**Background**

A small company runs robot workshops for children in schools and libraries. It wants its own desk-top robot: a two-wheeled hobby robot shaped like a drinks can lying on its side. Children steer it with an ordinary television remote or let it roam. The company will build and repair the robots itself, 50 a year.

**Goals**

- Obey a 38 kHz infrared remote. When roaming, turn away from walls, noticing them from 1 m.
- Reach at least 0.25 m/s on smooth, level floors and table tops.
- Keep its forward sensing within 15° of level, also while starting and stopping.
- Drive for half an hour on a charge, at a mean draw of 1.9 W.
- Recharge within 3 hours, without being opened, from the USB Micro-B leads already in the classrooms.
- Look like a can with tractor tyres, with nothing trailing behind it.

**Constraints**

- Fit a carrying-case compartment of 85 x 65 x 65 mm, the 85 mm along the wheel axis. Weigh no more than 130 g.
- Run from one 3.7 V lithium cell, the type the staff already handle.
- The controller chip must lift out for the company's programmers, which take eight-pin through-hole chips.
- Survive a hand that squeezes the two wheel faces together with 50 N, and a charging plug pushed in with 35 N.
- Indoor use, dry, at room temperature.
- Materials and bought parts should cost no more than 40 euros a robot.
- The maker is a small printing and electronics workshop. There is no money for moulds, and one person assembles each robot with hand tools.

## Design

**What the wheels push against**

With two wheels and nothing else on the floor, the drive torque has to react against something. A tail or a caster would do it, but the brief wants nothing trailing. Active balancing needs a motion sensor, and the controller will have no pins left for one. So the body hangs from the wheel axis as a pendulum and its weight takes the reaction.

The hanging body comes to about 98 g with its centre of mass 7.9 mm below the axis. It can resist at most 0.098 x 9.81 x 7.9 = 7.6 mN m. That figure governs acceleration, slopes and edges, whatever the motors can give.

**Five pins choose the motors**

An eight-pin chip has five free pins after supply, ground and reset. The ranger takes two and the infrared receiver one, which leaves one for each wheel. Plain gearmotors on a reversing driver need two each. A continuous-rotation micro servo needs one, contains its own driver and gearing, and helps toward the 40 euro aim. I take two of the 9 g class: 100 rpm, 0.04 N m running, 0.13 N m stalled. The wheels together never need more than 7.6 mN m, so torque is ample.

An ultrasonic ranger with a 5 V supply does the looking. Its two 16 mm cans also make the robot's eyes.

**Wheels that swallow the servo ends**

The ranger board is 45 mm long. With 0.4 mm clear at each end and 1.6 mm end walls, the body is 49 mm long. The servos stand base to base on the wheel axis, 7.5 mm apart, and their outputs reach out through the end walls.

A flat 11.5 mm wheel on the outer face of each servo horn would make the robot 2 x (35.25 + 11.5) = 93.5 mm wide, over the 85 mm limit. I make each wheel a cup instead, with its rim reaching back over the servo's gear tower. The robot is then 74.5 mm over the faces and 77.1 mm over the screw heads. The middle of the tread lies only 0.8 mm beyond the end of the servo's bush, so the plain bush sees little overhang.

The wheel is 57.5 mm over its ribs. That gives π x 57.5 x 100/60 = 301 mm/s and leaves 2.75 mm under the 52 mm body. Twenty ribs, 1 mm high, make the tractor tread. A ring 2 mm wide runs unbroken round their middle at the full 57.5 mm. With ribs alone the wheels would rest on the flat between two of them. Lifting them off it takes 2.6 mN m, which would tip the body asin(2.6/7.6) = 20° for a moment, or hold it there after a stop. The horn lies in a matching pocket and drives the wheel through both arms. The centre screw only holds the wheel on.

**Weight low and forward**

The servos sit with their long ends down, which puts the middle of each case 5.4 mm below the axis and leaves room above them for wires. That is not enough: without ballast the righting torque is only about 2 mN m.

The mass limit leaves about 46 g for ballast. Four steel plates of 6.35 mm fill the belly under the servos and weigh 29 g together. Their centre is 19 mm down, so they add 0.029 x 9.81 x 19 = 5.4 mN m. One solid block would need milling, while plates are cut by laser from stock thickness and glued in. The plates rise higher at the front, to balance the cell and board behind the axis and bring the eyes level.

**A seam through the eyes**

A tube with end caps would hide the joint, but the ranger cannot slide in from the end: its cans reach 24.3 mm forward and the inner wall is at 24 mm. I split the can level with the axis, through the middle of both eyes, so the cans drop into half-round notches.

Both shells are printed in PLA, since 50 a year cannot carry a mould. The lower one prints open side up, so the floors that parts stand on are top faces. The upper one prints with its seam on the bed. Four M2 screws run through lugs hidden inside the wheel cups into brass inserts. Cones on the two rear lugs locate the upper shell.

Each servo's lower tab is screwed to a cradle in the lower shell and its upper tab to a stay in the upper. Lands 12.5 mm apart line up the 12.2 mm case without gripping it.

**The 50 N squeeze**

The push passes through wheel, horn and output into the servo case, and from its tabs into the shells. The tab screws are 8.6 mm above and 19.4 mm below the axis, so the upper stay takes 50 x 19.4/28 = 35 N. It bends most where it meets the dome, 15.4 mm above the screw. There stay and end wall together are 8 x 10.75 mm and see 35 x 15.4/154 = 3.5 MPa. The servo tab sees 35 x 2.5/12.7 = 7 MPa at its root.

**Half an hour from one cell**

A 280 mAh pouch cell holds 1.04 Wh, which at 1.9 W lasts 0.55 h. It stands on edge behind the servos, with 0.4 mm of extra room for swelling. A PET guard keeps the board's soldered pins off it, and a foam pad holds both down.

The servos and ranger want about 5 V, so the controller board steps the cell up to 5.1 V. With both motors stalled, a nearly empty cell gives about 2.8 A, inside the 3 A rating of its plug. It reaches 3 A when the step-up's input sags to 7.6 W/3 A = 2.5 V, so a cut-out above that must be added. The slide switch is rated at 0.1 A, so it works a transistor. Each servo has a resettable fuse that trips at 0.5 A, below the 0.62 A stall current.

The board lies on the seam plane. A tongue carries the charging socket into the rear wall. The socket is off centre, so a 35 N push puts 35 x 32.5/38.4 = 30 N on the nearer board screw, or 30/(2 x 1.6) = 9 MPa on the edge of its hole.

**Wires**

Servo and ranger leads are 26 AWG and the cell lead 22 AWG. All are cut short, end in keyed plugs, and arch through the upper half. None crosses a turning joint.

**Building and opening it**

Inserts, ballast, cell and guard go into the lower shell first. The servos follow with their lower tab screws, then the ranger, the board and the plugs. The upper shell goes on with its four screws, then the two upper tab screws, driven through the end walls. Horns and wheels come last.

Opening the robot means taking off both wheels and six screws. Two of the six, at the upper tabs, cut into PLA, so their holes will wear. The cell comes out only after the board. Charging and switching are done from outside, but reprogramming and renewing an aged cell do need the robot opened, so the wear isn't settled: the upper tabs must get M2 screws, with nuts let into the inner ends of the stays. Brass inserts like those in the lugs would leave only 0.7 mm of wall beside the servo.

**Check against the brief**

- Eight-pin chip: met, in a socket.
- Remote: to be tested. The 38 kHz receiver looks out at the rear, so reception from the front is the doubtful case. If it fails, the receiver must be laid on its back, to look up through a window in the dome.
- Walls at 1 m: the ranger is good for about 4 m. Echoes from the floor, 29 mm below, are to be tested. Stopping takes 0.3²/(2 x 0.2) = 0.23 m.
- Speed: met, 0.30 m/s unloaded against 0.25. The small driving torque costs a few per cent.
- Within 15° of level: to be tested; the swing is an estimated 8°. The ring leaves the wheels no flat to rest on, at the cost of a little of the tractor look. Speed changes are ramped at 0.2 m/s². Pushing the robot along then takes 0.113 x 0.2 x 28.75 = 0.65 mN m and spinning up the wheels 0.05, while the body's own inertia takes back 0.098 x 0.2 x 7.9 = 0.15. The remaining 0.55 mN m tips the body asin(0.55/7.6) = 4°, and its sudden onset doubles that.
- Half an hour at 1.9 W: to be tested. A new cell gives 0.55 h by calculation, and that small margin goes as the cell ages. The board's screw bosses leave no room for a longer one, so each robot goes out with the instruction to time a full charge every school term and renew the cell before that falls to half an hour. If a new cell falls short, the bosses must move.
- Charging within 3 hours: estimated 2.5 h at 150 mA, to be tested. The robot stays shut.
- Looks: met; the rearmost part, the switch knob, stays 26.8 mm back, inside the wheels' 28.75.
- Size: met, 77.1 x 57.5 x 57.5 mm in 85 x 65 x 65.
- Mass: to be tested. The nominal figure is 100 g; the parts add up to about 113 g with prints about two thirds solid, but fully solid prints could reach the 130 g limit, so their infill must be limited.
- One 3.7 V cell: met.
- 50 N squeeze: the stay's 3.5 MPa is low against some 25 for PLA across its layers, the tab's 7 against 60 for polycarbonate. Thrust on the servo's output gear is to be tested. A squeeze 10 mm off centre is too much: it bends the output's spline, 4.3 mm at the root, with 50 x 10/7.7 = 65 MPa, about where acetal yields. So the end walls need stops that catch a tilting wheel.
- 35 N plug: the board and its screws carry it, with 9 MPa at the hole against 200 or more for FR4. The socket's solder joints are to be tested.
- Indoor use: met; 1.9 W warms the 0.012 m² of shell by about 16 °C, and PLA softens near 60 °C. The gaps are open to dust.
- Cost: not costed. Hobby servos, a stock ranger and printed shells serve it, but the parts list must be priced before release.
- No moulds, hand assembly: met, with prints, screws, glue and solder.

The pendulum also limits where the robot can go. It climbs at most 14° and, from rest, an edge of about 0.8 mm. A blocked wheel turns the body over. That stays open: the chip's program must notice it from the ranger's readings and stop the servos.

design.py (build123d, millimetres) builds the pieces and their assembly, and ends with product, the parts list, where each made piece names the folder of its shop programs. Its other words: bodies: what moves as one, the first standing still; joins: how the copies of a body hold; joints: a tree, each at 0 in the pose drawn; holds_by: the pair that keeps a setting, or hand, or load; stops: copies that meet at the end of a range; rolls: how it runs on the floor; cables: drawn only; order: each copy with the way it comes from, and how far; show: about six seconds of the product at work; along: threaded on before the wire is fixed; yearly: how many are made in a year; spec: the ratings, loads, sizes and flows of such a product; drives: what moves each axis.

FILE: design.py
"""Can-shaped two-wheeled robot: the body hangs from the wheel axis as a pendulum, and a servo drives each wheel."""

from build123d import *


# Sizes in the body are measured from the middle of the wheel axis: x along it, the eyes toward -y, the seam at z = 0.
FIT = 0.3  # clearance a side in printed pockets
LEAD_IN = 0.4
FUNNEL = (1, 1.4)  # across, along: the wider lead-in of the slots that guide the upper shell home
PLAY, UNIT_GAP = 0.05, 0.2  # running and free clearance inside bought units
RIB = 1.5  # inner ribs, three beads

# Body
BODY_D = 52
BODY_L = 49
BODY_CHAMFER = 0.4
WALL = 2
END_WALL = 1.6
BODY_R = BODY_D / 2
ROOM_R = BODY_R - WALL
END_X = BODY_L / 2
ROOM_X = END_X - END_WALL

# Eyes
EYE_PITCH = 26
EYE_D = 16.6
EYE_EDGE_R = 1.4
RELIEF_D = 20.2
RELIEF_DEPTH = 0.4
COLLAR_Y = -20  # inner end of the collars that carry the cans

# Wheel: outer face on z = 0, cup toward +z
WHEEL_D = 57.5
RIM_D = 55.5
WHEEL_W = 11.5
WHEEL_GAP = 1.25
RIM_WALL = 1.5
RIM_GUSSET = 1  # between rim and disc
DISC_T = 2
FACE_CHAMFER = (0.8, 0.8)  # across, along
TREADS = 20
TREAD_W = (5.1, 4.3)  # foot, top
TREAD_ROOT = 0.2  # the flanks start this far inside the rim
TREAD_FOOT = (1.1, 11.2)  # from, to
TREAD_TOP = (1.9, 10.6)
RING_W = (4.4, 2)  # foot, top: the unbroken ring round the middle of the treads, with flanks at 45 degrees
RECESS_R = (16, 20.2)
RECESS_DEPTH = 0.4
RECESSES = [(-19, 28), (-79, 28), (-139, 28), (-227, 88)]  # middle and span, degrees from a tread
KEEPER_H = 2  # wall round the horn
WHEEL_TURN = (-17, 14)  # right, left
AXIS_Z = WHEEL_D / 2
FACE_X = END_X + WHEEL_GAP + WHEEL_W

# Screws: 2 x 8 tapping screws for the wheels, the servos and the board; M2 x 6 in brass inserts for the shells
SCREW_D = 2
SCREW_L = 8
SHELL_SCREW_L = 6
INSERT_D, INSERT_L, INSERT_HOLE_DEPTH = 3, 4, 5.5  # heat-set insert M2, by the size of its hole
CROSS_L, CROSS_W, CROSS_DEPTH = 2.1, 0.5, 0.9
SCREW_CLEAR_D = 2.4
PILOT_D = 1.6
PILOT_DEPTH = 7.4

# Lugs for the four shell screws, inside the wheel cups
LUG_L = 7
LUG_W = 7
LUG_Y = 12
UPPER_LUG_T = 3
LOWER_LUG_T = 5.4  # at the tip
REAR_LUG_W = 12.6  # the rear lugs also carry a locating cone
LUG_CORNER_R = 3
CONE_D, CONE_H, CONE_Y = 4.4, 1.2, 17.5  # 45 degrees
LUG_X = END_X + LUG_L / 2
LUG_SPOTS = [(i * LUG_X, j * LUG_Y) for i in (-1, 1) for j in (-1, 1)]
CONE_SPOTS = [(i * LUG_X, CONE_Y) for i in (-1, 1)]

# 9 g micro servo, SG90 case: base on z = 0, output on the z axis, long end toward +x
SERVO_L, SERVO_W, SERVO_H = 23, 12.2, 22.5
SERVO_CORNER_R = 0.8
TOWER_D, TOWER_LOBE_D, TOWER_H = 11.8, 5.4, 26.5
OUTPUT_H = 30
TAB_SPAN, TAB_Z, TAB_T = 32.5, 16, 2.5
TAB_PITCH, TAB_HOLE_D = 28, 2.2
SPLINE_D, SPLINE_TEETH, SPLINE_DEPTH = 4.8, 21, 0.25
JOURNAL_D, OUTPUT_PILOT_L = 5, 5.5  # the output has a plain moulded pilot for a tapping screw
GEAR_D, GEAR_Z, GEAR_T = 9.6, 23, 2  # output gear
OUTLET_Z, OUTLET_H, OUTLET_W, OUTLET_T = 2, 0.6, 4, 1.6  # where the lead leaves
SERVO_NEAR = SERVO_W / 2
SERVO_FAR = SERVO_L - SERVO_NEAR
SERVO_MID = SERVO_L / 2 - SERVO_NEAR

# The servo's double-arm horn: outer face on z = 0, hub toward +z
HORN_SPAN, HORN_ROOT_W, HORN_TIP_D, HORN_T = 32, 6, 4, 1.5
HORN_HOLE_D, HORN_HOLE_PITCH, HORN_HOLES, HORN_HOLES_AT = 1, 2, 5, 10
HORN_HUB_D, HORN_HUB_H = 7, 4
HORN_WELL_D, HORN_WELL_DEPTH = 4.7, 0.8
HORN_FLOOR = 1.5  # outer face to the end of the spline
HORN_FIT, SPLINE_FIT = 0.3, 0.02
SPIGOT_D, SPIGOT_CHAMFER = 4.2, 0.2  # the wheel's pilot in the well
HORN_X = FACE_X - DISC_T
SERVO_X = HORN_X - HORN_FLOOR - OUTPUT_H
TAB_X = SERVO_X + TAB_Z
LOWER_SCREW_Z, UPPER_SCREW_Z = -SERVO_MID - TAB_PITCH / 2, -SERVO_MID + TAB_PITCH / 2
CRADLE_L = 6
CRADLE_X = TAB_X - CRADLE_L
CHEEK_Y = SERVO_W / 2 + FIT
LAND_FIT = 0.15  # clearance a side between a servo's case and its lands
LAND_Y = SERVO_W / 2 + LAND_FIT
DRIVER_SLOT_W = 4.6
STAY_W = 8  # the stay carries the screw of the servo's upper tab

# HC-SR04 ranger, header upward: front of its board on z = 0, cans toward +z; it is one unit, in four pieces for its materials
RANGER_L, RANGER_H, RANGER_T = 45, 20, 1.6
RANGER_HOLES, RANGER_HOLE_D = (40, 16.5), 1.8
CRYSTAL_L, CRYSTAL_W, CRYSTAL_H, CRYSTAL_Z = 10, 3.6, 3.5, -7.5
RANGER_CHIP, RANGER_CHIP_PITCH = (3.9, 8.7, 1.6), 14
CAN_D, CAN_H = 16, 12
CAN_MOUTH_D, CAN_EDGE_R = 13.4, 0.6
CAN_WALL, CAN_FLOOR, CAN_BASE_T = 0.4, 4.5, 1.5
RESONATOR_D, RESONATOR_H = 7.5, 3.5
MESH_PITCH, MESH_WIRE, MESH_TURN = 0.7, 0.2, 35
HEADER_PITCH, HEADER_PIN_W, HEADER_Z, HEADER_L = 2.54, 0.64, 8.5, 5  # pins clipped and soldered to
CAN_FRONT_Y = -24.3
RANGER_Y = CAN_FRONT_Y + CAN_H

# Ballast, four plates of 1/4 inch steel: they fill the belly under the servos, and a shoulder at the front brings the eyes level
BALLAST_T, BALLAST_PLATES, BALLAST_CORNER_R = 6.35, 4, 0.8
BALLAST_SHOULDER_Z = -14.4
GLUE_LINE = 0.1
BALLAST_R = ROOM_R - GLUE_LINE
BALLAST_Y = CHEEK_Y - GLUE_LINE
BALLAST_TOP_Z = -SERVO_FAR - FIT

# Pouch cell 801530 with its protection board. A guard of PET sheet covers it against the board's soldered pins, and a foam pad holds both down
CELL_L, CELL_T, CELL_H, CELL_EDGE_R = 32, 8, 15, 2
CELL_SWELL = 0.4  # more room behind the cell
GUARD_T, GUARD_CORNER_R = 1, 0.5
PAD_L, PAD_W, PAD_Y = 15, 4, 13
CELL_FLOOR_Z = -18.6
PARTITION_Y = CHEEK_Y + RIB
CELL_Y = PARTITION_Y + FIT + CELL_T / 2
CELL_TOP_Z = CELL_FLOOR_Z + CELL_H
GUARD_TOP_Z = CELL_TOP_Z + GUARD_T
PAD_FITTED_T = -GUARD_TOP_Z  # the pad is 4 thick when free, so squeezed by 35 per cent; drawn as fitted

# Controller board: lies on the seam plane behind the servos
BOARD_L, BOARD_T, BOARD_CORNER_R = 44, 1.6, 1
BOARD_Y = (6.8, 23.5)
BOARD_HOLE_D, LEAD_HOLE_D, LEG_HOLE_D, DIP_HOLE_D = 2.2, 0.9, 1.5, 0.8
BOARD_SCREWS = [(-19.2, 9.8), (19.2, 9.8)]
BOSS_D, LEDGE_W = 5.6, 1
NOTCH_X, NOTCH_W, NOTCH_Y = 14, 4, 10.8  # way up for the cell's lead
SWITCH_AT = (2.9, 20.6)
RECEIVER_AT = (-6.7, 19.2)
RANGER_SOCKET_AT = (0, 9.8)
SERVO_SOCKETS_AT = [(-8.2, 9.8), (8.2, 9.8)]
CELL_SOCKET_AT = (15.7, 15.1)
CHIP_AT = (-15.9, 17.9)
PORT_AT = (13.3, 21.9)
TONGUE_W, TONGUE_L, TONGUE_CORNER_R = 9.4, 1.2, 0.5  # carries the charge socket out into the rear wall
LAMP_AT, LAMP_WINDOW_D = (20.2, 22.3), 2  # lit while the cell charges

# JST top-entry sockets: pitch, end margin, front and back of the pin row, height, mated height, hole in the board
ZH = dict(pitch=1.5, margin=1.5, front=2.2, back=1.3, high=4.5, mated=5.5, hole=0.73)
EH = dict(pitch=2.5, margin=2.5, front=2.2, back=1.6, high=6, mated=8.1, hole=0.95)
SOCKET_WALL, SOCKET_FLOOR, PLUG_GRIP_H = 0.5, 1.2, 0.6
PIN_D, PIN_L = 0.5, 3  # leads through the board
CONTACT_GRIP = 0.04  # a spring contact is this much tighter than its pin

# Charge socket, USB Micro-B (Molex 105017), measured from the middle of its four legs; the mouth has that standard's 6.9 x 1.85
PORT_MOUTH, PORT_MOUTH_CHAMFER, PORT_DEPTH = (6.9, 1.85), 0.75, 3.5
PORT_WALL, PORT_Y = 0.3, (-1.5, 3.5)
PORT_BLADE = (5, 2.7, 0.6)  # carries the contacts
PORT_LEGS, PORT_LEG_L = [(-1.35, 5, 0.85), (1.35, 7, 0.6)], 1.2  # each pair's place, pitch and hole
PORT_H = PORT_MOUTH[1] + 2 * PORT_WALL

# ATtiny85 in a DIP-8 socket
DIP_PITCH, DIP_ROWS = 2.54, 7.62
DIP_SOCKET_W, DIP_SOCKET_H = 10, 3.8
CHIP_L, CHIP_W, CHIP_H, CHIP_LIFT = 9.3, 6.4, 3.3, 0.4
CHIP_LEG_L, CHIP_LEG_W, CHIP_LEG_T = 3, 1.3, 0.3
INDEX_R = 0.8  # the notch at pin 1

# Slide switch C&K OS102011MA1Q and receiver Vishay TSOP38238
SWITCH_L, SWITCH_W, SWITCH_H = 8.6, 4.4, 4.4
SWITCH_PITCH, SWITCH_LEG_PITCH = 2, 8.2
SWITCH_LEG, SLIDER = (0.4, 1.2), (4, 3.3, 3)
KNOB_W, KNOB_L, SWITCH_TRAVEL = 2, 4, 2
RECEIVER_W, RECEIVER_T, RECEIVER_H = 5, 2.8, 7
RECEIVER_PITCH, RECEIVER_LIFT, SHOULDER_W = 2.54, 0.5, 1.2
LENS_D, LENS_Z = 4, 5
WINDOW_D = 5

CORE_D, CORE_PITCH = 1, 1.1  # insulated wire, 26 AWG
CELL_CORE_D, CELL_CORE_PITCH = 1.2, 1.3  # 22 AWG
ARCH_Z = 14  # where the wires begin to arch over
ON_BASE = (Align.CENTER, Align.CENTER, Align.MIN)
UNDER_TOP = (Align.CENTER, Align.CENTER, Align.MAX)


def row(count, pitch):
    """Evenly spaced places, centred on zero."""
    return [(k - (count - 1) / 2) * pitch for k in range(count)]


def block(xs, ys, zs, mode=Mode.ADD):
    """A box between the given faces."""
    with Locations((min(xs), min(ys), min(zs))):
        Box(*(abs(b - a) for a, b in (xs, ys, zs)), align=Align.MIN, mode=mode)


def end_blocks(xs, ys, zs, mode=Mode.ADD):
    """The same box at both ends of the body."""
    for side in (-1, 1):
        block([side * x for x in xs], ys, zs, mode)


def slot_outline(low, high, mouth, floor, flare=(LEAD_IN, LEAD_IN)):
    """A slot between low and high that runs from its flared mouth to its floor."""
    across, along = flare
    throat = mouth + (along if floor > mouth else -along)
    with BuildSketch() as slot:
        with BuildLine():
            Polyline((low - across, mouth), (low, throat), (low, floor), (high, floor), (high, throat), (high + across, mouth), close=True)
        make_face()
    return slot.sketch


def tab_screw_holes(z):
    """At both ends of a shell: the pilot for a servo's screw, and a way for the driver that opens toward the axis."""
    for side in (-1, 1):
        seat = Plane((side * TAB_X, 0, z), x_dir=(0, 0, -z), z_dir=(side, 0, 0))
        with Locations(seat):
            Cylinder(DRIVER_SLOT_W / 2, END_X - TAB_X, align=ON_BASE, mode=Mode.SUBTRACT)
            Box(DRIVER_SLOT_W, DRIVER_SLOT_W, END_X - TAB_X, align=(Align.MIN, Align.CENTER, Align.MIN), mode=Mode.SUBTRACT)
            Hole(PILOT_D / 2, CRADLE_L)


def lug_outline():
    """The four screw lugs on the seam plane."""
    with BuildSketch() as outline:
        for front, width in ((-LUG_Y - LUG_W / 2, LUG_W), (LUG_Y - LUG_W / 2, REAR_LUG_W)):
            with Locations((0, front + width / 2)):
                RectangleRounded(BODY_L + 2 * LUG_L, width, LUG_CORNER_R)
        Rectangle(BODY_L, BODY_D, mode=Mode.SUBTRACT)
    return outline.sketch


def half_can():
    """What both shells share, dome up: wall, end walls, eyes with their collars, and the ranger's guides."""
    with BuildPart() as relief:
        with BuildSketch(Plane.XZ):
            with GridLocations(EYE_PITCH, 0, 2, 1):
                Circle(RELIEF_D / 2)
        extrude(amount=BODY_D)
        Cylinder(BODY_R - RELIEF_DEPTH, BODY_L, rotation=(0, 90, 0), mode=Mode.SUBTRACT)
    with BuildPart() as room:
        Cylinder(ROOM_R, 2 * ROOM_X, rotation=(0, 90, 0))
        with BuildSketch(Plane.XZ.offset(-COLLAR_Y)):
            with GridLocations(EYE_PITCH, 0, 2, 1):
                Circle(EYE_D / 2 + WALL)
        extrude(amount=BODY_R, mode=Mode.SUBTRACT)
        guide_y = (RANGER_Y - FIT - WALL, RANGER_Y + RANGER_T + FIT + WALL)
        end_blocks((ROOM_X - RIB, ROOM_X), guide_y, (0, BODY_R), Mode.SUBTRACT)
    with BuildPart() as slot:  # for the ranger's board, flared on all four sides
        with BuildSketch(Plane.YZ):
            add(slot_outline(RANGER_Y - FIT, RANGER_Y + RANGER_T + FIT, 0, RANGER_H / 2 + FIT, FUNNEL))
        extrude(amount=END_X, both=True)
        with BuildSketch(Plane.XZ):
            add(slot_outline(-ROOM_X, ROOM_X, 0, RANGER_H, FUNNEL))
        extrude(amount=BODY_R, mode=Mode.INTERSECT)
    with BuildPart() as can:
        Cylinder(BODY_R, BODY_L, rotation=(0, 90, 0))
        chamfer(can.edges().filter_by(GeomType.CIRCLE), BODY_CHAMFER)
        add(relief.part, mode=Mode.SUBTRACT)
        with BuildSketch(Plane.XZ.offset(-COLLAR_Y)):
            with GridLocations(EYE_PITCH, 0, 2, 1):
                Circle(EYE_D / 2)
        extrude(amount=BODY_R, mode=Mode.SUBTRACT)
        mouths = [e for e in can.edges(Select.LAST) if e.geom_type == GeomType.BSPLINE]
        fillet(mouths, EYE_EDGE_R)
        split(bisect_by=Plane.XY)
        add(room.part, mode=Mode.SUBTRACT)
        add(slot.part, mode=Mode.SUBTRACT)
    return can.part


def make_upper_shell():
    with BuildPart() as stays:
        end_blocks((CRADLE_X, ROOM_X), row(2, STAY_W), (SERVO_NEAR + FIT, BODY_R))
        Cylinder(BODY_R - WALL / 2, BODY_L, rotation=(0, 90, 0), mode=Mode.INTERSECT)
    with BuildPart() as shell:
        add(half_can())
        add(stays.part)
        # Notches over the servos; seats and screw holes for their upper tabs
        with BuildSketch(Plane.YZ):
            add(slot_outline(-CHEEK_Y, CHEEK_Y, 0, SERVO_NEAR + FIT))
        extrude(amount=END_X, both=True, mode=Mode.SUBTRACT)
        with BuildSketch(Plane.XZ):
            add(slot_outline(TAB_X, ROOM_X, SERVO_NEAR + FIT, TAB_SPAN / 2 - SERVO_MID + 2 * FIT, (2 * LEAD_IN, 2 * LEAD_IN)))
            mirror(about=Plane.YZ)
        extrude(amount=CHEEK_Y, both=True, mode=Mode.SUBTRACT)
        tab_screw_holes(UPPER_SCREW_Z)
        # Screw lugs, and seats for the lower shell's cones
        extrude(lug_outline(), amount=UPPER_LUG_T)
        with Locations(*CONE_SPOTS):
            Cone(CONE_D / 2 + FIT, CONE_D / 2 - CONE_H, CONE_H + FIT, align=ON_BASE, mode=Mode.SUBTRACT)
        with Locations(*LUG_SPOTS):
            Cylinder(SCREW_CLEAR_D / 2, UPPER_LUG_T, align=ON_BASE, mode=Mode.SUBTRACT)
        # At the rear: notches for the switch's knob and the charge socket, windows for the receiver and the charge lamp
        with BuildSketch(Plane.XZ.offset(-BOARD_Y[1] + WALL)):
            half = (KNOB_W + SWITCH_TRAVEL) / 2 + 2 * FIT
            add(slot_outline(SWITCH_AT[0] - half, SWITCH_AT[0] + half, 0, BOARD_T + (SWITCH_H + KNOB_W) / 2 + 2 * FIT))
            with Locations((RECEIVER_AT[0], BOARD_T + LENS_Z)):
                Circle(WINDOW_D / 2)
            half = TONGUE_W / 2 + FIT
            add(slot_outline(PORT_AT[0] - half, PORT_AT[0] + half, 0, BOARD_T + PORT_H + 2 * FIT))
            with Locations((PORT_AT[0] + half + RIB, BOARD_T)):
                Circle(LAMP_WINDOW_D / 2, align=Align.MIN)
        extrude(amount=-BODY_R, mode=Mode.SUBTRACT)
    return shell.part


def make_lower_shell():
    cell_back = CELL_Y + CELL_T / 2 + FIT + CELL_SWELL
    boss_x, boss_y = BOARD_SCREWS[1]
    with BuildPart() as inside:
        # Servo cradles and the partition behind them
        end_blocks((CRADLE_X, ROOM_X), (-PARTITION_Y, PARTITION_Y), (-BODY_R, 0))
        block((-ROOM_X, ROOM_X), (CHEEK_Y, PARTITION_Y), (-BODY_R, 0))
        # Floor and rear wall for the cell
        block((-ROOM_X, ROOM_X), (PARTITION_Y, cell_back), (-BODY_R, CELL_FLOOR_Z))
        with BuildSketch(Plane.YZ):
            Polygon((cell_back, -BODY_R), (cell_back + RIB, -BODY_R), (cell_back + RIB, GUARD_TOP_Z),
                    (cell_back + LEAD_IN, GUARD_TOP_Z), (cell_back, GUARD_TOP_Z - LEAD_IN), align=None)
        extrude(amount=ROOM_X, both=True)
        # Bosses and ledges for the board
        end_blocks((boss_x - BOSS_D / 2, ROOM_X), (PARTITION_Y, boss_y + BOSS_D / 2), (-BODY_R, 0))
        end_blocks((BOARD_L / 2 - LEDGE_W, ROOM_X), (PARTITION_Y, BODY_R), (-BODY_R, 0))
        Cylinder(BODY_R - WALL / 2, BODY_L, rotation=(0, 90, 0), mode=Mode.INTERSECT)
    with BuildPart() as lugs:
        extrude(lug_outline(), amount=-LOWER_LUG_T - LUG_L)
        # Undersides at 45 degrees
        with BuildSketch(Plane.XZ):
            Trapezoid(BODY_L + 2 * LUG_L + 2 * LOWER_LUG_T, LOWER_LUG_T + LUG_L, 45, rotation=180, align=(Align.CENTER, Align.MIN))
        extrude(amount=BODY_R, both=True, mode=Mode.INTERSECT)
        with Locations(*CONE_SPOTS):
            Cone(CONE_D / 2, CONE_D / 2 - CONE_H, CONE_H, align=ON_BASE)
    with BuildPart() as lands:  # two pairs to a servo: its case slides in between them, and they line it up for the tab screws
        for xs in ((CRADLE_X, CRADLE_X + RIB), (ROOM_X + LEAD_IN, END_X)):
            end_blocks(xs, (-CHEEK_Y, CHEEK_Y), (-SERVO_FAR, -LEAD_IN))
        with BuildSketch(Plane.YZ):
            add(slot_outline(-LAND_Y, LAND_Y, -LEAD_IN, -SERVO_FAR, (FIT, 2 * LEAD_IN)))
        extrude(amount=END_X, both=True, mode=Mode.SUBTRACT)
    with BuildPart() as shell:
        add(mirror(half_can(), Plane.XY, mode=Mode.PRIVATE))
        add(inside.part)
        add(lugs.part)
        # Servo pockets, through the end walls, on whose floors the cases stand; seats and screw holes for the lower tabs
        with BuildSketch(Plane.YZ):
            add(slot_outline(-CHEEK_Y, CHEEK_Y, 0, -SERVO_FAR))
        extrude(amount=END_X, both=True, mode=Mode.SUBTRACT)
        with BuildSketch(Plane.XZ):
            add(slot_outline(TAB_X, TAB_X + TAB_T + 2 * FIT, -SERVO_FAR, -SERVO_MID - TAB_SPAN / 2 - 2 * FIT))
            mirror(about=Plane.YZ)
        extrude(amount=CHEEK_Y, both=True, mode=Mode.SUBTRACT)
        add(lands.part)
        tab_screw_holes(LOWER_SCREW_Z)
        # Holes for the inserts, pilots for the board's screws
        for spots, d, depth in ((LUG_SPOTS, INSERT_D, INSERT_HOLE_DEPTH), (BOARD_SCREWS, PILOT_D, PILOT_DEPTH)):
            with Locations(*spots):
                Hole(d / 2, depth)
                Cone(d / 2, d / 2 + LEAD_IN, LEAD_IN, align=UNDER_TOP, mode=Mode.SUBTRACT)
    return shell.part


def horn_outline(grow):
    """The horn's two arms and hub, grown all round."""
    with BuildSketch() as outline:
        Circle(HORN_HUB_D / 2 + grow)
        with GridLocations(HORN_SPAN - HORN_TIP_D, 0, 2, 1):
            Circle(HORN_TIP_D / 2 + grow)
        with BuildLine():
            tip, root, end = (HORN_SPAN - HORN_TIP_D) / 2, HORN_ROOT_W / 2 + grow, HORN_TIP_D / 2 + grow
            Polyline((-tip, -end), (0, -root), (tip, -end), (tip, end), (0, root), (-tip, end), close=True)
        make_face()
    return outline.sketch


def make_wheel():
    rim, tip = RIM_D / 2, WHEEL_D / 2
    with BuildPart() as wheel:
        # Drum and treads
        with BuildSketch():
            Circle(rim)
            with PolarLocations(0, TREADS):
                foot, top = TREAD_W[0] / 2, TREAD_W[1] / 2
                Polygon((rim - TREAD_ROOT, -foot), (tip, -top), (tip, top), (rim - TREAD_ROOT, foot), align=None)
        extrude(amount=WHEEL_W)
        # Cup section: chamfered face, sloping tread ends
        with BuildSketch(Plane.XZ):
            with BuildLine():
                Polyline((0, 0), (rim - FACE_CHAMFER[0], 0), (rim, FACE_CHAMFER[1]), (rim, TREAD_FOOT[0]),
                         (tip, TREAD_TOP[0]), (tip, TREAD_TOP[1]), (rim, TREAD_FOOT[1]), (rim, WHEEL_W),
                         (rim - RIM_WALL, WHEEL_W), (rim - RIM_WALL, DISC_T + RIM_GUSSET), (rim - RIM_WALL - RIM_GUSSET, DISC_T), (0, DISC_T), close=True)
            make_face()
        revolve(axis=Axis.Z, mode=Mode.INTERSECT)
        # Ring that the wheel rolls on, so that it can't rest on the flat between two treads
        with BuildSketch(Plane.XZ):
            with Locations((0, sum(TREAD_TOP) / 2)):
                foot, top = RING_W[0] / 2, RING_W[1] / 2
                Polygon((rim - TREAD_ROOT, -foot), (tip, -top), (tip, top), (rim - TREAD_ROOT, foot), align=None)
        revolve(axis=Axis.Z)
        # Arcs in the outer face
        for middle, span in RECESSES:
            with BuildSketch(Plane.XZ.rotated((0, 0, middle - span / 2))):
                with Locations((RECESS_R[0], 0)):
                    Rectangle(RECESS_R[1] - RECESS_R[0], RECESS_DEPTH, align=Align.MIN)
            revolve(axis=Axis.Z, revolution_arc=span, mode=Mode.SUBTRACT)
        # Pocket that the horn drives, and a pilot that centres in the horn's well
        with BuildSketch(Plane.XY.offset(DISC_T)):
            add(horn_outline(HORN_FIT + RIB))
            add(horn_outline(HORN_FIT), mode=Mode.SUBTRACT)
        extrude(amount=KEEPER_H)
        crest = wheel.faces(Select.LAST).filter_by(Plane.XY).sort_by(Axis.Z)[-1]
        chamfer(crest.inner_wires()[0].edges(), LEAD_IN)
        Cylinder(SPIGOT_D / 2, DISC_T + HORN_WELL_DEPTH, align=ON_BASE)
        chamfer(wheel.edges(Select.LAST).filter_by(GeomType.CIRCLE).sort_by(Axis.Z)[-1], SPIGOT_CHAMFER)
        Hole(SCREW_CLEAR_D / 2)
    return wheel.part


def ballast_outline():
    """One plate, about the wheel axis: its x is the body's y, its y the body's z."""
    with BuildSketch() as outline:
        Circle(BALLAST_R)
        with Locations((BALLAST_Y, BALLAST_SHOULDER_Z)):
            Rectangle(BODY_D, BODY_D, align=Align.MAX, mode=Mode.INTERSECT)
        # Room for the servos
        with Locations((-CHEEK_Y - FIT, BALLAST_TOP_Z)):
            Rectangle(BODY_D, BODY_D, align=Align.MIN, mode=Mode.SUBTRACT)
        fillet(outline.vertices(), BALLAST_CORNER_R)
    return outline.sketch


def make_ballast():
    with BuildPart() as ballast:
        extrude(ballast_outline(), amount=BALLAST_T)
    return ballast.part


def guard_outline():
    """It fills the cell's pocket, less a corner for the lead."""
    with BuildSketch() as outline:
        with Locations((0, CELL_Y + CELL_SWELL / 2)):
            Rectangle(CELL_L, CELL_T + CELL_SWELL)
        with Locations((NOTCH_X - NOTCH_W / 2, NOTCH_Y)):
            Rectangle(CELL_L, CELL_T, align=(Align.MIN, Align.MAX), mode=Mode.SUBTRACT)
        fillet(outline.vertices(), GUARD_CORNER_R)
    return outline.sketch


def make_cell_guard():
    with BuildPart() as guard:
        extrude(guard_outline(), amount=GUARD_T)
    return guard.part


def lead_holes():
    """Place and size of the board's holes for the sockets, the switch and the receiver."""
    rows = [(RANGER_SOCKET_AT, 4, ZH["pitch"], ZH["hole"]), *[(at, 3, ZH["pitch"], ZH["hole"]) for at in SERVO_SOCKETS_AT],
            (CELL_SOCKET_AT, 3, EH["pitch"], EH["hole"]), (SWITCH_AT, 3, SWITCH_PITCH, LEAD_HOLE_D), (SWITCH_AT, 2, SWITCH_LEG_PITCH, LEG_HOLE_D),
            (RECEIVER_AT, 3, RECEIVER_PITCH, LEAD_HOLE_D), *[((CHIP_AT[0], CHIP_AT[1] + y), 4, DIP_PITCH, DIP_HOLE_D) for y in row(2, DIP_ROWS)],
            *[((PORT_AT[0], PORT_AT[1] + y), 2, pitch, d) for y, pitch, d in PORT_LEGS]]
    return [((x + step, y), d) for (x, y), count, pitch, d in rows for step in row(count, pitch)]


def board_outline():
    with BuildSketch() as outline:
        with Locations((0, sum(BOARD_Y) / 2)):
            RectangleRounded(BOARD_L, BOARD_Y[1] - BOARD_Y[0], BOARD_CORNER_R)
        with Locations((NOTCH_X, BOARD_Y[0])):
            RectangleRounded(NOTCH_W, 2 * (NOTCH_Y - BOARD_Y[0]), BOARD_CORNER_R, mode=Mode.SUBTRACT)
        with Locations((PORT_AT[0], BOARD_Y[1])):
            Rectangle(TONGUE_W, TONGUE_L, align=(Align.CENTER, Align.MIN))
        fillet(outline.vertices(Select.LAST), TONGUE_CORNER_R)
    return outline.sketch


def make_controller_board():
    with BuildPart() as board:
        extrude(board_outline(), amount=BOARD_T)
        with Locations(*BOARD_SCREWS):
            Hole(BOARD_HOLE_D / 2)
        for at, d in lead_holes():
            with Locations(at):
                Hole(d / 2)
    return board.part


def spline_outline(grow):
    """The servo's 21-tooth output spline."""
    radii = (SPLINE_D / 2 + grow, SPLINE_D / 2 - SPLINE_DEPTH + grow)
    with BuildSketch() as outline:
        Polygon(*[Vector(radii[k % 2], 0).rotate(Axis.Z, k * 180 / SPLINE_TEETH) for k in range(2 * SPLINE_TEETH)], align=None)
    return outline.sketch


def make_servo_case():
    with BuildPart() as case:
        with BuildSketch():
            with Locations((SERVO_MID, 0)):
                RectangleRounded(SERVO_L, SERVO_W, SERVO_CORNER_R)
        extrude(amount=SERVO_H)
        # Mounting tabs
        with BuildSketch(Plane.XY.offset(TAB_Z)):
            with Locations((SERVO_MID, 0)):
                RectangleRounded(TAB_SPAN, SERVO_W, SERVO_CORNER_R)
                with GridLocations(TAB_PITCH, 0, 2, 1):
                    Circle(TAB_HOLE_D / 2, mode=Mode.SUBTRACT)
        extrude(amount=TAB_T)
        # Tower over the output gear and the gear pin
        with BuildSketch(Plane.XY.offset(SERVO_H)):
            Circle(TOWER_D / 2)
            with Locations((SERVO_NEAR, 0)):
                Circle(TOWER_LOBE_D / 2)
        extrude(amount=TOWER_H - SERVO_H)
        # Lead outlet
        block((-SERVO_NEAR - OUTLET_H, 0), row(2, OUTLET_W), (OUTLET_Z - OUTLET_T / 2, OUTLET_Z + OUTLET_T / 2))
        # Bush and gear room
        with Locations((0, 0, GEAR_Z - PLAY)):
            Cylinder(GEAR_D / 2 + UNIT_GAP, GEAR_T + 2 * PLAY, align=ON_BASE, mode=Mode.SUBTRACT)
            Cylinder(JOURNAL_D / 2 + PLAY, TOWER_H, align=ON_BASE, mode=Mode.SUBTRACT)
    return case.part


def make_servo_output():
    with BuildPart() as output:
        with Locations((0, 0, GEAR_Z)):
            Cylinder(GEAR_D / 2, GEAR_T, align=ON_BASE)
            Cylinder(JOURNAL_D / 2, TOWER_H - GEAR_Z + UNIT_GAP, align=ON_BASE)
        with BuildSketch(Plane.XY.offset(TOWER_H)):
            add(spline_outline(0))
        extrude(amount=OUTPUT_H - TOWER_H)
        with Locations((0, 0, OUTPUT_H)):
            Hole(PILOT_D / 2, OUTPUT_PILOT_L)
    return output.part


def make_horn():
    with BuildPart() as horn:
        extrude(horn_outline(0), amount=HORN_T)
        Cylinder(HORN_HUB_D / 2, HORN_HUB_H, align=ON_BASE)
        with BuildSketch(Plane.XY.offset(HORN_FLOOR)):
            add(spline_outline(SPLINE_FIT))
        extrude(amount=HORN_HUB_H, mode=Mode.SUBTRACT)
        with Locations((0, 0, HORN_HUB_H)):
            Cone(SPLINE_D / 2 - LEAD_IN, SPLINE_D / 2 + LEAD_IN, 2 * LEAD_IN, align=UNDER_TOP, mode=Mode.SUBTRACT)
        Cylinder(HORN_WELL_D / 2, HORN_WELL_DEPTH, align=ON_BASE, mode=Mode.SUBTRACT)
        Hole(SCREW_CLEAR_D / 2)
        with GridLocations(2 * HORN_HOLES_AT, 0, 2, 1):
            with GridLocations(HORN_HOLE_PITCH, 0, HORN_HOLES, 1):
                Hole(HORN_HOLE_D / 2)
    return horn.part


def make_ranger_board():
    with BuildPart() as board:
        with BuildSketch():
            Rectangle(RANGER_L, RANGER_H)
            with GridLocations(*RANGER_HOLES, 2, 2):
                Circle(RANGER_HOLE_D / 2, mode=Mode.SUBTRACT)
        extrude(amount=-RANGER_T)
        # Crystal
        with BuildSketch():
            with Locations((0, CRYSTAL_Z)):
                SlotOverall(CRYSTAL_L, CRYSTAL_W)
        extrude(amount=CRYSTAL_H)
        # Three chips and the header, on the back
        with Locations((0, 0, -RANGER_T)):
            with GridLocations(RANGER_CHIP_PITCH, 0, 3, 1):
                Box(*RANGER_CHIP, align=UNDER_TOP)
            with Locations((0, HEADER_Z)):
                Box(4 * HEADER_PITCH, HEADER_PITCH, HEADER_PITCH, align=UNDER_TOP)
                with GridLocations(HEADER_PITCH, 0, 4, 1):
                    Box(HEADER_PIN_W, HEADER_PIN_W, HEADER_L, align=UNDER_TOP)
    return board.part


def make_ranger_can():
    with BuildPart() as can:
        Cylinder(CAN_D / 2, CAN_H, align=ON_BASE)
        fillet(can.edges().sort_by(Axis.Z)[-1], CAN_EDGE_R)
        with Locations((0, 0, CAN_FLOOR)):
            Cylinder(CAN_D / 2 - CAN_WALL, CAN_H - CAN_FLOOR - CAN_WALL, align=ON_BASE, mode=Mode.SUBTRACT)
            Cylinder(CAN_MOUTH_D / 2, CAN_H, align=ON_BASE, mode=Mode.SUBTRACT)
            Cylinder(RESONATOR_D / 2, RESONATOR_H, align=ON_BASE)
        # The resonator's dish
        with Locations((0, 0, CAN_FLOOR + RESONATOR_H)):
            Cone(0.5, RESONATOR_D / 2 - UNIT_GAP, CAN_BASE_T, align=UNDER_TOP, mode=Mode.SUBTRACT)
    return can.part


def make_ranger_mesh():
    """Black gauze behind the can's lip."""
    wires = row(round(CAN_MOUTH_D / MESH_PITCH), MESH_PITCH)
    with BuildPart() as mesh:
        with BuildSketch(Plane.XY.offset(CAN_H - CAN_WALL).rotated((0, 0, MESH_TURN))):
            Circle(CAN_D / 2 - CAN_WALL)
            with Locations(*[(x, y) for x in wires for y in wires if Vector(x, y).length < CAN_MOUTH_D / 2]):
                Rectangle(MESH_PITCH - MESH_WIRE, MESH_PITCH - MESH_WIRE, mode=Mode.SUBTRACT)
        extrude(amount=-MESH_WIRE / 2)
    return mesh.part


def make_ranger_base():
    """The black base that carries the resonator inside the can."""
    with BuildPart() as base:
        with BuildSketch(Plane.XY.offset(CAN_FLOOR)):
            Circle(CAN_D / 2 - CAN_WALL)
            Circle(RESONATOR_D / 2, mode=Mode.SUBTRACT)
        extrude(amount=CAN_BASE_T)
    return base.part


def make_cell():
    with BuildPart() as cell:
        with BuildSketch(Plane.YZ):
            RectangleRounded(CELL_T, CELL_H, CELL_EDGE_R, align=(Align.CENTER, Align.MIN))
        extrude(amount=CELL_L / 2, both=True)
    return cell.part


def make_cell_pad():
    with BuildPart() as pad:
        Box(PAD_L, PAD_W, PAD_FITTED_T, align=UNDER_TOP)
    return pad.part


def make_socket(poles, pitch, margin, front, back, high, **_):
    """A keyed top-entry socket; the middle of its pin row stands on the board at the origin."""
    half = (poles - 1) * pitch / 2 + margin
    with BuildPart() as socket:
        block((-half, half), (-front, back), (0, high))
        block((SOCKET_WALL - half, half - SOCKET_WALL), (SOCKET_WALL - front, back - SOCKET_WALL), (SOCKET_FLOOR, high), Mode.SUBTRACT)
        block((-pitch / 2, pitch / 2), (0, back), (SOCKET_FLOOR, high), Mode.SUBTRACT)
        with Locations((0, 0, -PIN_L)):
            with GridLocations(pitch, 0, poles, 1):
                Cylinder(PIN_D / 2, PIN_L + high - SOCKET_FLOOR, align=ON_BASE)
    return socket.part


def make_plug(poles, pitch, margin, front, back, high, mated, **_):
    """The crimp housing for that socket, with its key and its grip."""
    half = (poles - 1) * pitch / 2 + margin
    with BuildPart() as plug:
        block((SOCKET_WALL - half, half - SOCKET_WALL), (SOCKET_WALL - front, back - SOCKET_WALL), (SOCKET_FLOOR, mated))
        chamfer(plug.edges().group_by(Axis.Z)[0], LEAD_IN)
        block((PLAY - pitch / 2, pitch / 2 - PLAY), (0, back), (SOCKET_FLOOR, mated))
        block((-half, half), (SOCKET_WALL - front, back - SOCKET_WALL), (mated - PLUG_GRIP_H, mated))
        with GridLocations(pitch, 0, poles, 1):
            Cylinder((PIN_D - CONTACT_GRIP) / 2, high, align=ON_BASE, mode=Mode.SUBTRACT)
    return plug.part


def make_charge_socket():
    """Steel shell, open toward +y, with the contact blade inside and four legs into the board."""
    with BuildPart() as socket:
        with BuildSketch(Plane.XZ.offset(-PORT_Y[1])):
            Rectangle(PORT_MOUTH[0] + 2 * PORT_WALL, PORT_H, align=(Align.CENTER, Align.MIN))
        extrude(amount=PORT_Y[1] - PORT_Y[0])
        with BuildSketch(Plane.XZ.offset(-PORT_Y[1])) as mouth:
            with Locations((0, PORT_H / 2)):
                Rectangle(*PORT_MOUTH)
            chamfer(mouth.vertices().group_by(Axis.Y)[0], PORT_MOUTH_CHAMFER)
        extrude(amount=PORT_DEPTH, mode=Mode.SUBTRACT)
        with Locations((0, PORT_Y[1] - PORT_DEPTH, PORT_H - 2 * PORT_WALL)):
            Box(*PORT_BLADE, align=(Align.CENTER, Align.MIN, Align.MAX))
        with Locations(*[(x, y) for y, pitch, _ in PORT_LEGS for x in row(2, pitch)]):
            Cylinder(PIN_D / 2, PORT_LEG_L, align=UNDER_TOP)
    return socket.part


def make_chip_socket():
    with BuildPart() as socket:
        with BuildSketch():
            Rectangle(4 * DIP_PITCH, DIP_SOCKET_W)
            Rectangle(2.5 * DIP_PITCH, DIP_ROWS / 2, mode=Mode.SUBTRACT)
            with Locations((2 * DIP_PITCH, 0)):
                Circle(INDEX_R, mode=Mode.SUBTRACT)
        extrude(amount=DIP_SOCKET_H)
        with GridLocations(DIP_PITCH, DIP_ROWS, 4, 2):
            Cylinder(PIN_D / 2, PIN_L, align=UNDER_TOP)
            with Locations((0, 0, DIP_SOCKET_H)):
                Hole((PIN_D - CONTACT_GRIP) / 2, CHIP_LEG_L + UNIT_GAP)
    return socket.part


def make_microcontroller():
    with BuildPart() as chip:
        with Locations((0, 0, CHIP_LIFT)):
            Box(CHIP_L, CHIP_W, CHIP_H, align=ON_BASE)
        with Locations((CHIP_L / 2, 0, CHIP_LIFT + CHIP_H)):
            Hole(INDEX_R, INDEX_R)
        # Legs: out of the body, down to a shoulder, and into the socket
        with Locations((0, 0, CHIP_LIFT + CHIP_H / 2)):
            with GridLocations(DIP_PITCH, 0, 4, 1):
                Box(CHIP_LEG_W, DIP_ROWS, CHIP_LEG_T, align=UNDER_TOP)
        with GridLocations(DIP_PITCH, DIP_ROWS, 4, 2):
            Box(CHIP_LEG_W, 2 * CHIP_LEG_T, CHIP_LIFT + CHIP_H / 2, align=ON_BASE)
            Cylinder(PIN_D / 2, CHIP_LEG_L, align=UNDER_TOP)
    return chip.part


def make_switch_case():
    with BuildPart() as case:
        Box(SWITCH_L, SWITCH_W, SWITCH_H, align=ON_BASE)
        with Locations((0, 0, SWITCH_H / 2)):
            Box(SLIDER[0] + SWITCH_TRAVEL, SLIDER[1] + 2 * PLAY, SLIDER[2] + 2 * PLAY, mode=Mode.SUBTRACT)
            Box(KNOB_W + SWITCH_TRAVEL + UNIT_GAP, SWITCH_W, KNOB_W + 2 * PLAY, align=(Align.CENTER, Align.MIN, Align.CENTER), mode=Mode.SUBTRACT)
        with GridLocations(SWITCH_PITCH, 0, 3, 1):
            Cylinder(PIN_D / 2, PIN_L, align=UNDER_TOP)
        with GridLocations(SWITCH_LEG_PITCH, 0, 2, 1):
            Box(*SWITCH_LEG, PIN_L, align=UNDER_TOP)
    return case.part


def make_switch_slider():
    with BuildPart() as slider:
        Box(*SLIDER)
        Box(KNOB_W, SWITCH_W / 2 + KNOB_L, KNOB_W, align=(Align.CENTER, Align.MIN, Align.CENTER))
    return slider.part


def make_receiver():
    with BuildPart() as receiver:
        with Locations((0, 0, RECEIVER_LIFT)):
            Box(RECEIVER_W, RECEIVER_T, RECEIVER_H, align=ON_BASE)
        with Locations((0, RECEIVER_T / 2, LENS_Z)):
            Sphere(LENS_D / 2, arc_size1=0, rotation=(-90, 0, 0), align=ON_BASE)
        # Leads, with shoulders that stand on the board
        with GridLocations(RECEIVER_PITCH, 0, 3, 1):
            Box(SHOULDER_W, PIN_D, 2 * RECEIVER_LIFT, align=ON_BASE)
            Cylinder(PIN_D / 2, PIN_L, align=UNDER_TOP)
    return receiver.part


def pan_screw(length, head_d, head_h, crown_d, point_d, point_l):
    """A cross-recessed pan-head screw, bearing on z = 0."""
    with BuildPart() as screw:
        with BuildSketch(Plane.XZ):
            with BuildLine():
                Polyline((crown_d / 2, head_h), (0, head_h), (0, -length), (point_d / 2, -length), (SCREW_D / 2, point_l - length),
                         (SCREW_D / 2, 0), (head_d / 2, 0), (head_d / 2, 0.45 * head_h))
                TangentArc((head_d / 2, 0.45 * head_h), (crown_d / 2, head_h), tangent=(0, 1))
            make_face()
        revolve(axis=Axis.Z)
        with BuildSketch(Plane.XY.offset(head_h)):
            Rectangle(CROSS_L, CROSS_W)
            Rectangle(CROSS_W, CROSS_L)
        extrude(amount=-CROSS_DEPTH, mode=Mode.SUBTRACT)
    return screw.part


def make_wheel_screw():
    return pan_screw(SCREW_L, head_d=3.5, head_h=1.3, crown_d=2.4, point_d=1.3, point_l=0.6)


def make_shell_screw():
    return pan_screw(SHELL_SCREW_L, head_d=4, head_h=1.6, crown_d=2.4, point_d=1.5, point_l=0.25)


def make_insert():
    with BuildPart() as insert:
        Cylinder(INSERT_D / 2, INSERT_L, align=UNDER_TOP)
        Hole(SCREW_D / 2)
    return insert.part


def make_tapping_screw():
    return pan_screw(SCREW_L, head_d=3.8, head_h=1.66, crown_d=2.6, point_d=0.4, point_l=1.6)


def at(x, y, z):
    """A point of the body, above the floor."""
    return [x, y, AXIS_Z + z]


def on_axis(x, way, turn=0, z=0):
    """A place at x whose z runs along the wheel axis and whose x points forward, then turned."""
    return Location(Plane(at(x, 0, z), x_dir=(0, -1, 0), z_dir=(way, 0, 0))) * Rot(0, 0, turn)


def on_board(spot, dx=0, z=0):
    return Location(at(spot[0] + dx, spot[1], BOARD_T + z))


def facing_forward(x):
    return Location(at(x, RANGER_Y, 0), (90, 0, 0))


def core(colour, *points, d=CORE_D):
    """One wire through (x, y, z, direction) points in the body."""
    return {"d": d, "finish": f"{colour} plastic", "through": [["body", at(x, y, z), list(way)] for x, y, z, way in points]}


UP, DOWN, BACK = (0, 0, 1), (0, 0, -1), (0, 1, 0)
ZH_TOP, EH_TOP = BOARD_T + ZH["mated"], BOARD_T + EH["mated"]


def arch(start, end, top):
    """From the height top at start, over a half circle and down into the plug at end; the loop is the slack for plugging in."""
    span = Vector(end[0] - start[0], end[1] - start[1])
    crown = (start[0] + span.X / 2, start[1] + span.Y / 2, top + span.length / 2, tuple(span))
    return [(*start, top, UP), crown, (*end[:2], top, DOWN), (*end, DOWN)]


def servo_lead(side, socket):
    """Ground, 5 V and pulse, in nested arches from the servo's outlet to its plug."""
    x, z = side * (SERVO_X + OUTLET_Z), SERVO_NEAR + OUTLET_H
    return [core(colour, (x, y, z, UP), *arch((x, y), (socket[0] + side * pole, socket[1], ZH_TOP), ARCH_Z))
            for colour, y, pole in zip(("orange", "red", "brown")[::side], row(3, CORE_PITCH), row(3, -ZH["pitch"]))]


def ranger_lead():
    """Ground, echo, trigger and 5 V, from the header over the servos to its plug."""
    x, y = RANGER_SOCKET_AT
    start = RANGER_Y + RANGER_T + HEADER_L
    return [core(colour, (pin, start, HEADER_Z, BACK), *arch((pin, start + ARCH_Z - HEADER_Z), (x + pole, y, ZH_TOP), ARCH_Z))
            for colour, pin, pole in zip(("black", "white", "yellow", "red"), row(4, HEADER_PITCH), row(4, ZH["pitch"]))]


def cell_lead():
    """Plus, minus and thermistor, up through the notches of guard and board, and over into the plug."""
    x, y = CELL_SOCKET_AT
    rise, lean = NOTCH_Y - CELL_CORE_PITCH, y - 6 * CELL_CORE_D
    return [core(colour, (NOTCH_X + tab, rise, CELL_TOP_Z, UP), (NOTCH_X + tab, rise, 2 * BOARD_T, UP),
                 *arch((x + pole, lean), (x + pole, y, EH_TOP), ARCH_Z - CELL_CORE_D), d=CELL_CORE_D)
            for colour, tab, pole in zip(("red", "black", "white"), row(3, CELL_CORE_PITCH), row(3, EH["pitch"]))]

if __name__ == "__main__":
    wheel, horn, wheel_screw, screw = make_wheel(), make_horn(), make_wheel_screw(), make_tapping_screw()
    shell_screw, insert, ballast = make_shell_screw(), make_insert(), make_ballast()
    servo_case, servo_output = make_servo_case(), make_servo_output()
    can, can_base, mesh = make_ranger_can(), make_ranger_base(), make_ranger_mesh()
    servo_socket, servo_plug = make_socket(3, **ZH), make_plug(3, **ZH)
    sides = list(zip((-1, 1), WHEEL_TURN))
    assembly = Compound(children=[
        Location(at(0, 0, 0)) * make_lower_shell(),  # Lower shell-1
        Location(at(0, 0, 0)) * make_upper_shell(),  # Upper shell-1
        *[Location(at(x, y, 0)) * insert for x, y in LUG_SPOTS],  # Insert
        *[Location(at(x, y, UPPER_LUG_T)) * shell_screw for x, y in LUG_SPOTS],  # Shell screw
        *[on_axis(x - BALLAST_T / 2, 1, 180) * ballast for x in row(BALLAST_PLATES, BALLAST_T + 2 * GLUE_LINE)],  # Ballast
        Location(at(0, CELL_Y, CELL_FLOOR_Z)) * make_cell(),  # Cell-1
        Location(at(0, 0, CELL_TOP_Z)) * make_cell_guard(),  # Cell guard-1
        *[on_axis(s * SERVO_X, s, s * 90) * servo_case for s, _ in sides],  # Servo case
        *[on_axis(s * SERVO_X, s, -turn) * servo_output for s, turn in sides],  # Servo output
        *[on_axis(s * (TAB_X + TAB_T), s, z=z) * screw for z in (LOWER_SCREW_Z, UPPER_SCREW_Z) for s, _ in sides],  # Servo screw
        *[on_axis(s * HORN_X, -s, turn) * horn for s, turn in sides],  # Horn
        *[on_axis(s * FACE_X, -s, turn) * wheel for s, turn in sides],  # Wheel
        *[on_axis(s * FACE_X, s) * wheel_screw for s, _ in sides],  # Wheel screw
        facing_forward(0) * make_ranger_board(),  # Ranger board-1
        *[facing_forward(x) * can for x in row(2, EYE_PITCH)],  # Ranger can
        *[facing_forward(x) * can_base for x in row(2, EYE_PITCH)],  # Ranger base
        *[facing_forward(x) * mesh for x in row(2, EYE_PITCH)],  # Ranger mesh
        Location(at(0, 0, 0)) * make_controller_board(),  # Controller board-1
        Location(at(0, PAD_Y, 0)) * make_cell_pad(),  # Cell pad-1
        *[on_board(spot) * screw for spot in BOARD_SCREWS],  # Board screw
        on_board(CHIP_AT) * make_chip_socket(),  # Chip socket-1
        on_board(CHIP_AT, z=DIP_SOCKET_H) * make_microcontroller(),  # Microcontroller-1
        on_board(SWITCH_AT) * make_switch_case(),  # Switch case-1
        on_board(SWITCH_AT, -SWITCH_TRAVEL / 2, SWITCH_H / 2) * make_switch_slider(),  # Switch slider-1
        on_board(RECEIVER_AT) * make_receiver(),  # Infrared receiver-1
        *[on_board(spot) * servo_socket for spot in SERVO_SOCKETS_AT],  # Servo socket
        *[on_board(spot) * servo_plug for spot in SERVO_SOCKETS_AT],  # Servo plug
        on_board(RANGER_SOCKET_AT) * make_socket(4, **ZH),  # Ranger socket-1
        on_board(RANGER_SOCKET_AT) * make_plug(4, **ZH),  # Ranger plug-1
        on_board(CELL_SOCKET_AT) * make_socket(3, **EH),  # Cell socket-1
        on_board(CELL_SOCKET_AT) * make_plug(3, **EH),  # Cell plug-1
        on_board(PORT_AT) * make_charge_socket(),  # Charge socket-1
    ])

GREEN = "#22a03c plastic"
SERVO = "micro servo 9 g, SG90 case, continuous rotation, 4.8 to 6 V, 0.13 N m, 100 rpm"
RANGER = "ultrasonic ranger HC-SR04, 5 V 15 mA"
SWITCH = "slide switch C&K OS102011MA1Q, 12 V 0.1 A"
SOCKETS = ["Servo socket-1", "Servo socket-2", "Ranger socket-1", "Cell socket-1"]
PLUGS = [name.replace("socket", "plug") for name in SOCKETS]
INSERTS = [f"Insert-{n}" for n in range(1, 5)]
PLATES = [f"Ballast-{n + 1}" for n in range(BALLAST_PLATES)]
DRIVES = [("right wheel", 1, -1), ("left wheel", 2, 1)]  # joint, copy, side

product = {
    "name": "Two-wheeled can robot",
    "yearly": 50,
    "pieces": {
        "Lower shell": {"folder": "lower_shell", "material": "PLA", "finish": "#ebe8df plastic"},
        "Upper shell": {"folder": "upper_shell", "material": "PLA", "finish": GREEN},
        "Wheel": {"folder": "wheel", "material": "PLA", "finish": GREEN},
        "Ballast": {"folder": "ballast", "material": "mild steel S235", "finish": "zinc steel"},
        "Cell guard": {"folder": "cell_guard", "material": "PET", "finish": "white plastic"},
        "Controller board": {"folder": "controller_board", "material": "FR4", "finish": "green plastic"},
        "Servo case": {"bought": SERVO, "finish": "#1f3fb0 plastic", "material": "PC", "grams": 8.7},
        "Servo output": {"bought": SERVO, "finish": "white plastic", "material": "acetal (POM)", "grams": 0.3},
        "Horn": {"bought": "double-arm horn for a 4.8 mm 21-tooth spline", "finish": "white plastic", "material": "PA6", "grams": 0.3},
        "Ranger board": {"bought": RANGER, "finish": "#1b55a5 plastic", "material": "FR4", "grams": 4.3},
        "Ranger can": {"bought": RANGER, "finish": "aluminium", "material": "aluminium 1050-H14", "grams": 1.7},
        "Ranger base": {"bought": RANGER, "finish": "black plastic", "material": "ABS", "grams": 0.35},
        "Ranger mesh": {"bought": RANGER, "finish": "black plastic", "material": "PA6", "grams": 0.05},
        "Cell": {"bought": "lithium-polymer pouch cell 801530, 3.7 V 280 mAh 20C, with 4 A protection board and 10k thermistor", "finish": "aluminium", "grams": 7.5},
        "Cell pad": {"bought": "self-adhesive foam pad 15 x 4 x 4", "finish": "dark grey rubber", "material": "foam", "grams": 0.05},
        "Chip socket": {"bought": "IC socket DIP-8", "finish": "black plastic", "grams": 0.35},
        "Microcontroller": {"bought": "microcontroller ATtiny85-20PU, 5 V", "finish": "dark grey plastic", "grams": 0.5},
        "Switch case": {"bought": SWITCH, "finish": "steel", "grams": 0.5},
        "Switch slider": {"bought": SWITCH, "finish": "black plastic", "material": "PA6", "grams": 0.1},
        "Infrared receiver": {"bought": "infrared receiver TSOP38238, 38 kHz, 5 V", "finish": "black plastic", "grams": 0.3},
        "Servo socket": {"bought": "socket JST B3B-ZR, 1 A", "finish": "white plastic", "grams": 0.1},
        "Servo plug": {"bought": "plug JST ZHR-3, 1 A", "finish": "white plastic", "grams": 0.1},
        "Ranger socket": {"bought": "socket JST B4B-ZR, 1 A", "finish": "white plastic", "grams": 0.15},
        "Ranger plug": {"bought": "plug JST ZHR-4, 1 A", "finish": "white plastic", "grams": 0.1},
        "Cell socket": {"bought": "socket JST B3B-EH-A, 3 A", "finish": "white plastic", "grams": 0.25},
        "Cell plug": {"bought": "plug JST EHR-3, 3 A", "finish": "white plastic", "grams": 0.25},
        "Charge socket": {"bought": "socket USB Micro-B, Molex 105017-0001, 5 V 1.8 A", "finish": "nickel", "grams": 0.25},
        "Wheel screw": {"bought": "cross-recessed pan-head tapping screw 2 x 8 for plastics", "finish": "nickel", "material": "cold-heading steel C10C", "grams": 0.25,
                        "threads": [{"male": True, "d": SCREW_D, "pitch": -0.63, "from": [0, 0, 0], "to": [0, 0, -SCREW_L]}]},
        "Shell screw": {"bought": "ISO7045 M2x6"},
        "Insert": {"bought": "INSERT M2x4"},
        "Servo screw": {"bought": "TAPPING 2x8"},
        "Board screw": {"bought": "TAPPING 2x8"},
    },
    "bodies": {
        "body": ["Lower shell-1"],
        **{name: [f"Wheel-{n}", f"Horn-{n}", f"Servo output-{n}", f"Wheel screw-{n}"] for name, n, _ in DRIVES},
        "slider": ["Switch slider-1"],
    },
    "joins": [
        *[[name, "Lower shell-1", "glue"] for name in PLATES],
        # The inserts are knurled and melted in
        *[[name, "Lower shell-1", "press"] for name in INSERTS],
        ["Cell pad-1", "Controller board-1", "glue"],
        *[[name, "Controller board-1", "solder"] for name in [*SOCKETS, "Chip socket-1", "Charge socket-1", "Switch case-1", "Infrared receiver-1"]],
        # Plugs and chip are held by spring contacts and pull out by hand
        *[[plug, socket, "press"] for plug, socket in zip(PLUGS, SOCKETS)],
        ["Microcontroller-1", "Chip socket-1", "press"],
    ],
    "joints": [
        *[{"name": name, "type": "hinge", "on": "body", "moves": name, "at": at(side * (SERVO_X + TOWER_H), 0, 0), "axis": [1, 0, 0]} for name, _, side in DRIVES],
        # 0 is off; the detent lies inside the bought switch
        {"name": "power", "type": "slide", "on": "body", "moves": "slider", "at": at(*SWITCH_AT, BOARD_T + SWITCH_H / 2), "axis": [1, 0, 0],
         "range": [0, SWITCH_TRAVEL], "holds_by": ["Switch slider-1", "Switch case-1"]},
    ],
    "stops": [{"joint": "power", "at": end, "between": ["Switch slider-1", "Switch case-1"]} for end in (0, SWITCH_TRAVEL)],
    "drives": [{"joint": name, "by": [f"Servo case-{n}", f"Servo output-{n}"], "rated": 0.04, "peak": 0.13, "speed": 600, "brake": False} for name, n, _ in DRIVES],
    "rolls": {"along": [0, -1, 0], "wheels": [[name, f"Wheel-{n}"] for name, n, _ in DRIVES]},
    # Charge rail, 5 V, 0.15 A: USB socket J1 in the rear wall -> charger U4 and its lamp -> cell, in about 2.5 h; the robot stays shut.
    # Cell rail, 3.7 V, 0.5 A running: cell (5.6 A, with protection and thermistor) -> three cores of 22 AWG -> 3 A plug BT1 -> 4 A fuse F1
    # -> 4 A MOSFET Q1, which the slide switch turns on -> step-up U2 (4 A switch, 4.9 A coil). With both motors stalled U2 draws 7.6 W
    # through 0.25 ohm (cell 0.10, protection 0.05, plug and lead 0.02, F1 0.02, Q1 0.06): 2.5 A at 3.7 V, 2.8 A from a nearly empty cell at 3.4 V.
    # 5.1 V rail, from U2, 0.33 A running and 1.26 A with both motors stalled: ATtiny85, receiver, J4, and through F2 and F3 the servos.
    # Right servo (driver in its case, 0.15 A, 0.62 A stalled): three cores to J2, pulse from PB2. Left servo: three cores to J3, pulse from PB4.
    # F2 and F3 are resettable, hold 0.25 A and trip at 0.5 A, so that a jam of either wheel cuts off its servo.
    # The servos' own leads are cut short and crimped into these plugs.
    # Ranger, 15 mA: four cores to J4, trigger from PB0, echo to PB1. Receiver, 1 mA: on the board, to PB3.
    # There are no brakes, encoders or fans; the slide switch is the stop, and cuts both drives. No wire crosses a joint.
    "cables": [*servo_lead(-1, SERVO_SOCKETS_AT[0]), *servo_lead(1, SERVO_SOCKETS_AT[1]), *ranger_lead(), *cell_lead()],
    "order": [
        {"put": ["Lower shell-1"]},
        {"put": INSERTS, "from": UP, "travel": 30},
        *[{"put": [name], "from": UP, "travel": 30} for name in [*PLATES, "Cell-1", "Cell guard-1"]],
        *[{"put": [f"Servo case-{n}", f"Servo output-{n}"], "from": UP, "travel": 35} for _, n, _ in DRIVES],
        *[{"put": [f"Servo screw-{n}"], "from": [side, 0, 0], "travel": 20} for _, n, side in DRIVES],
        {"put": ["Ranger board-1", *[f"Ranger {part}-{n}" for part in ("can", "base", "mesh") for n in (1, 2)]], "from": UP, "travel": 30},
        {"group": "controller", "steps": [
            {"put": ["Controller board-1"]},
            {"put": [*SOCKETS, "Chip socket-1", "Charge socket-1", "Infrared receiver-1"], "from": UP, "travel": 15},
            {"put": ["Microcontroller-1"], "from": UP, "travel": 15},
            {"put": ["Switch case-1", "Switch slider-1"], "from": UP, "travel": 15},
            {"put": ["Cell pad-1"], "from": DOWN, "travel": 15},
        ]},
        {"put": ["@controller"], "from": UP, "travel": 25},
        {"put": ["Board screw-1", "Board screw-2"], "from": UP, "travel": 20},
        {"put": PLUGS, "from": UP, "travel": 15},
        {"put": ["Upper shell-1"], "from": UP, "travel": 30},
        {"put": [f"Shell screw-{n}" for n in range(1, 5)], "from": UP, "travel": 35},
        *[{"put": [f"Servo screw-{n + len(DRIVES)}"], "from": [side, 0, 0], "travel": 20} for _, n, side in DRIVES],
        *[{"put": [f"{piece}-{n}"], "from": [side, 0, 0], "travel": 20} for _, n, side in DRIVES for piece in ("Horn", "Wheel", "Wheel screw")],
    ],
    "show": [
        {"move": {"power": SWITCH_TRAVEL}, "seconds": 0.4},
        {"move": {"roll": 200}, "seconds": 2.6},
        {"move": {"roll": 200}, "seconds": 0.4},
        {"move": {"roll": 0}, "seconds": 2.6},
    ],
    # The loads are a hand that picks it up by the two wheel faces, and the push of a USB Micro-B plug.
    "spec": {"size": [77, WHEEL_D, WHEEL_D], "grams": 100, "volts": 3.7, "watts": 1.9, "run_hours": 0.5,
             "loads": [*[{"on": f"Wheel-{n}", "newtons": 50, "way": [-side, 0, 0], "at": at(side * FACE_X, 0, 0)} for _, n, side in DRIVES],
                       {"on": "Charge socket-1", "newtons": 35, "way": [0, -1, 0], "at": at(PORT_AT[0], PORT_AT[1] + PORT_Y[1], BOARD_T + PORT_H / 2)}]},
}
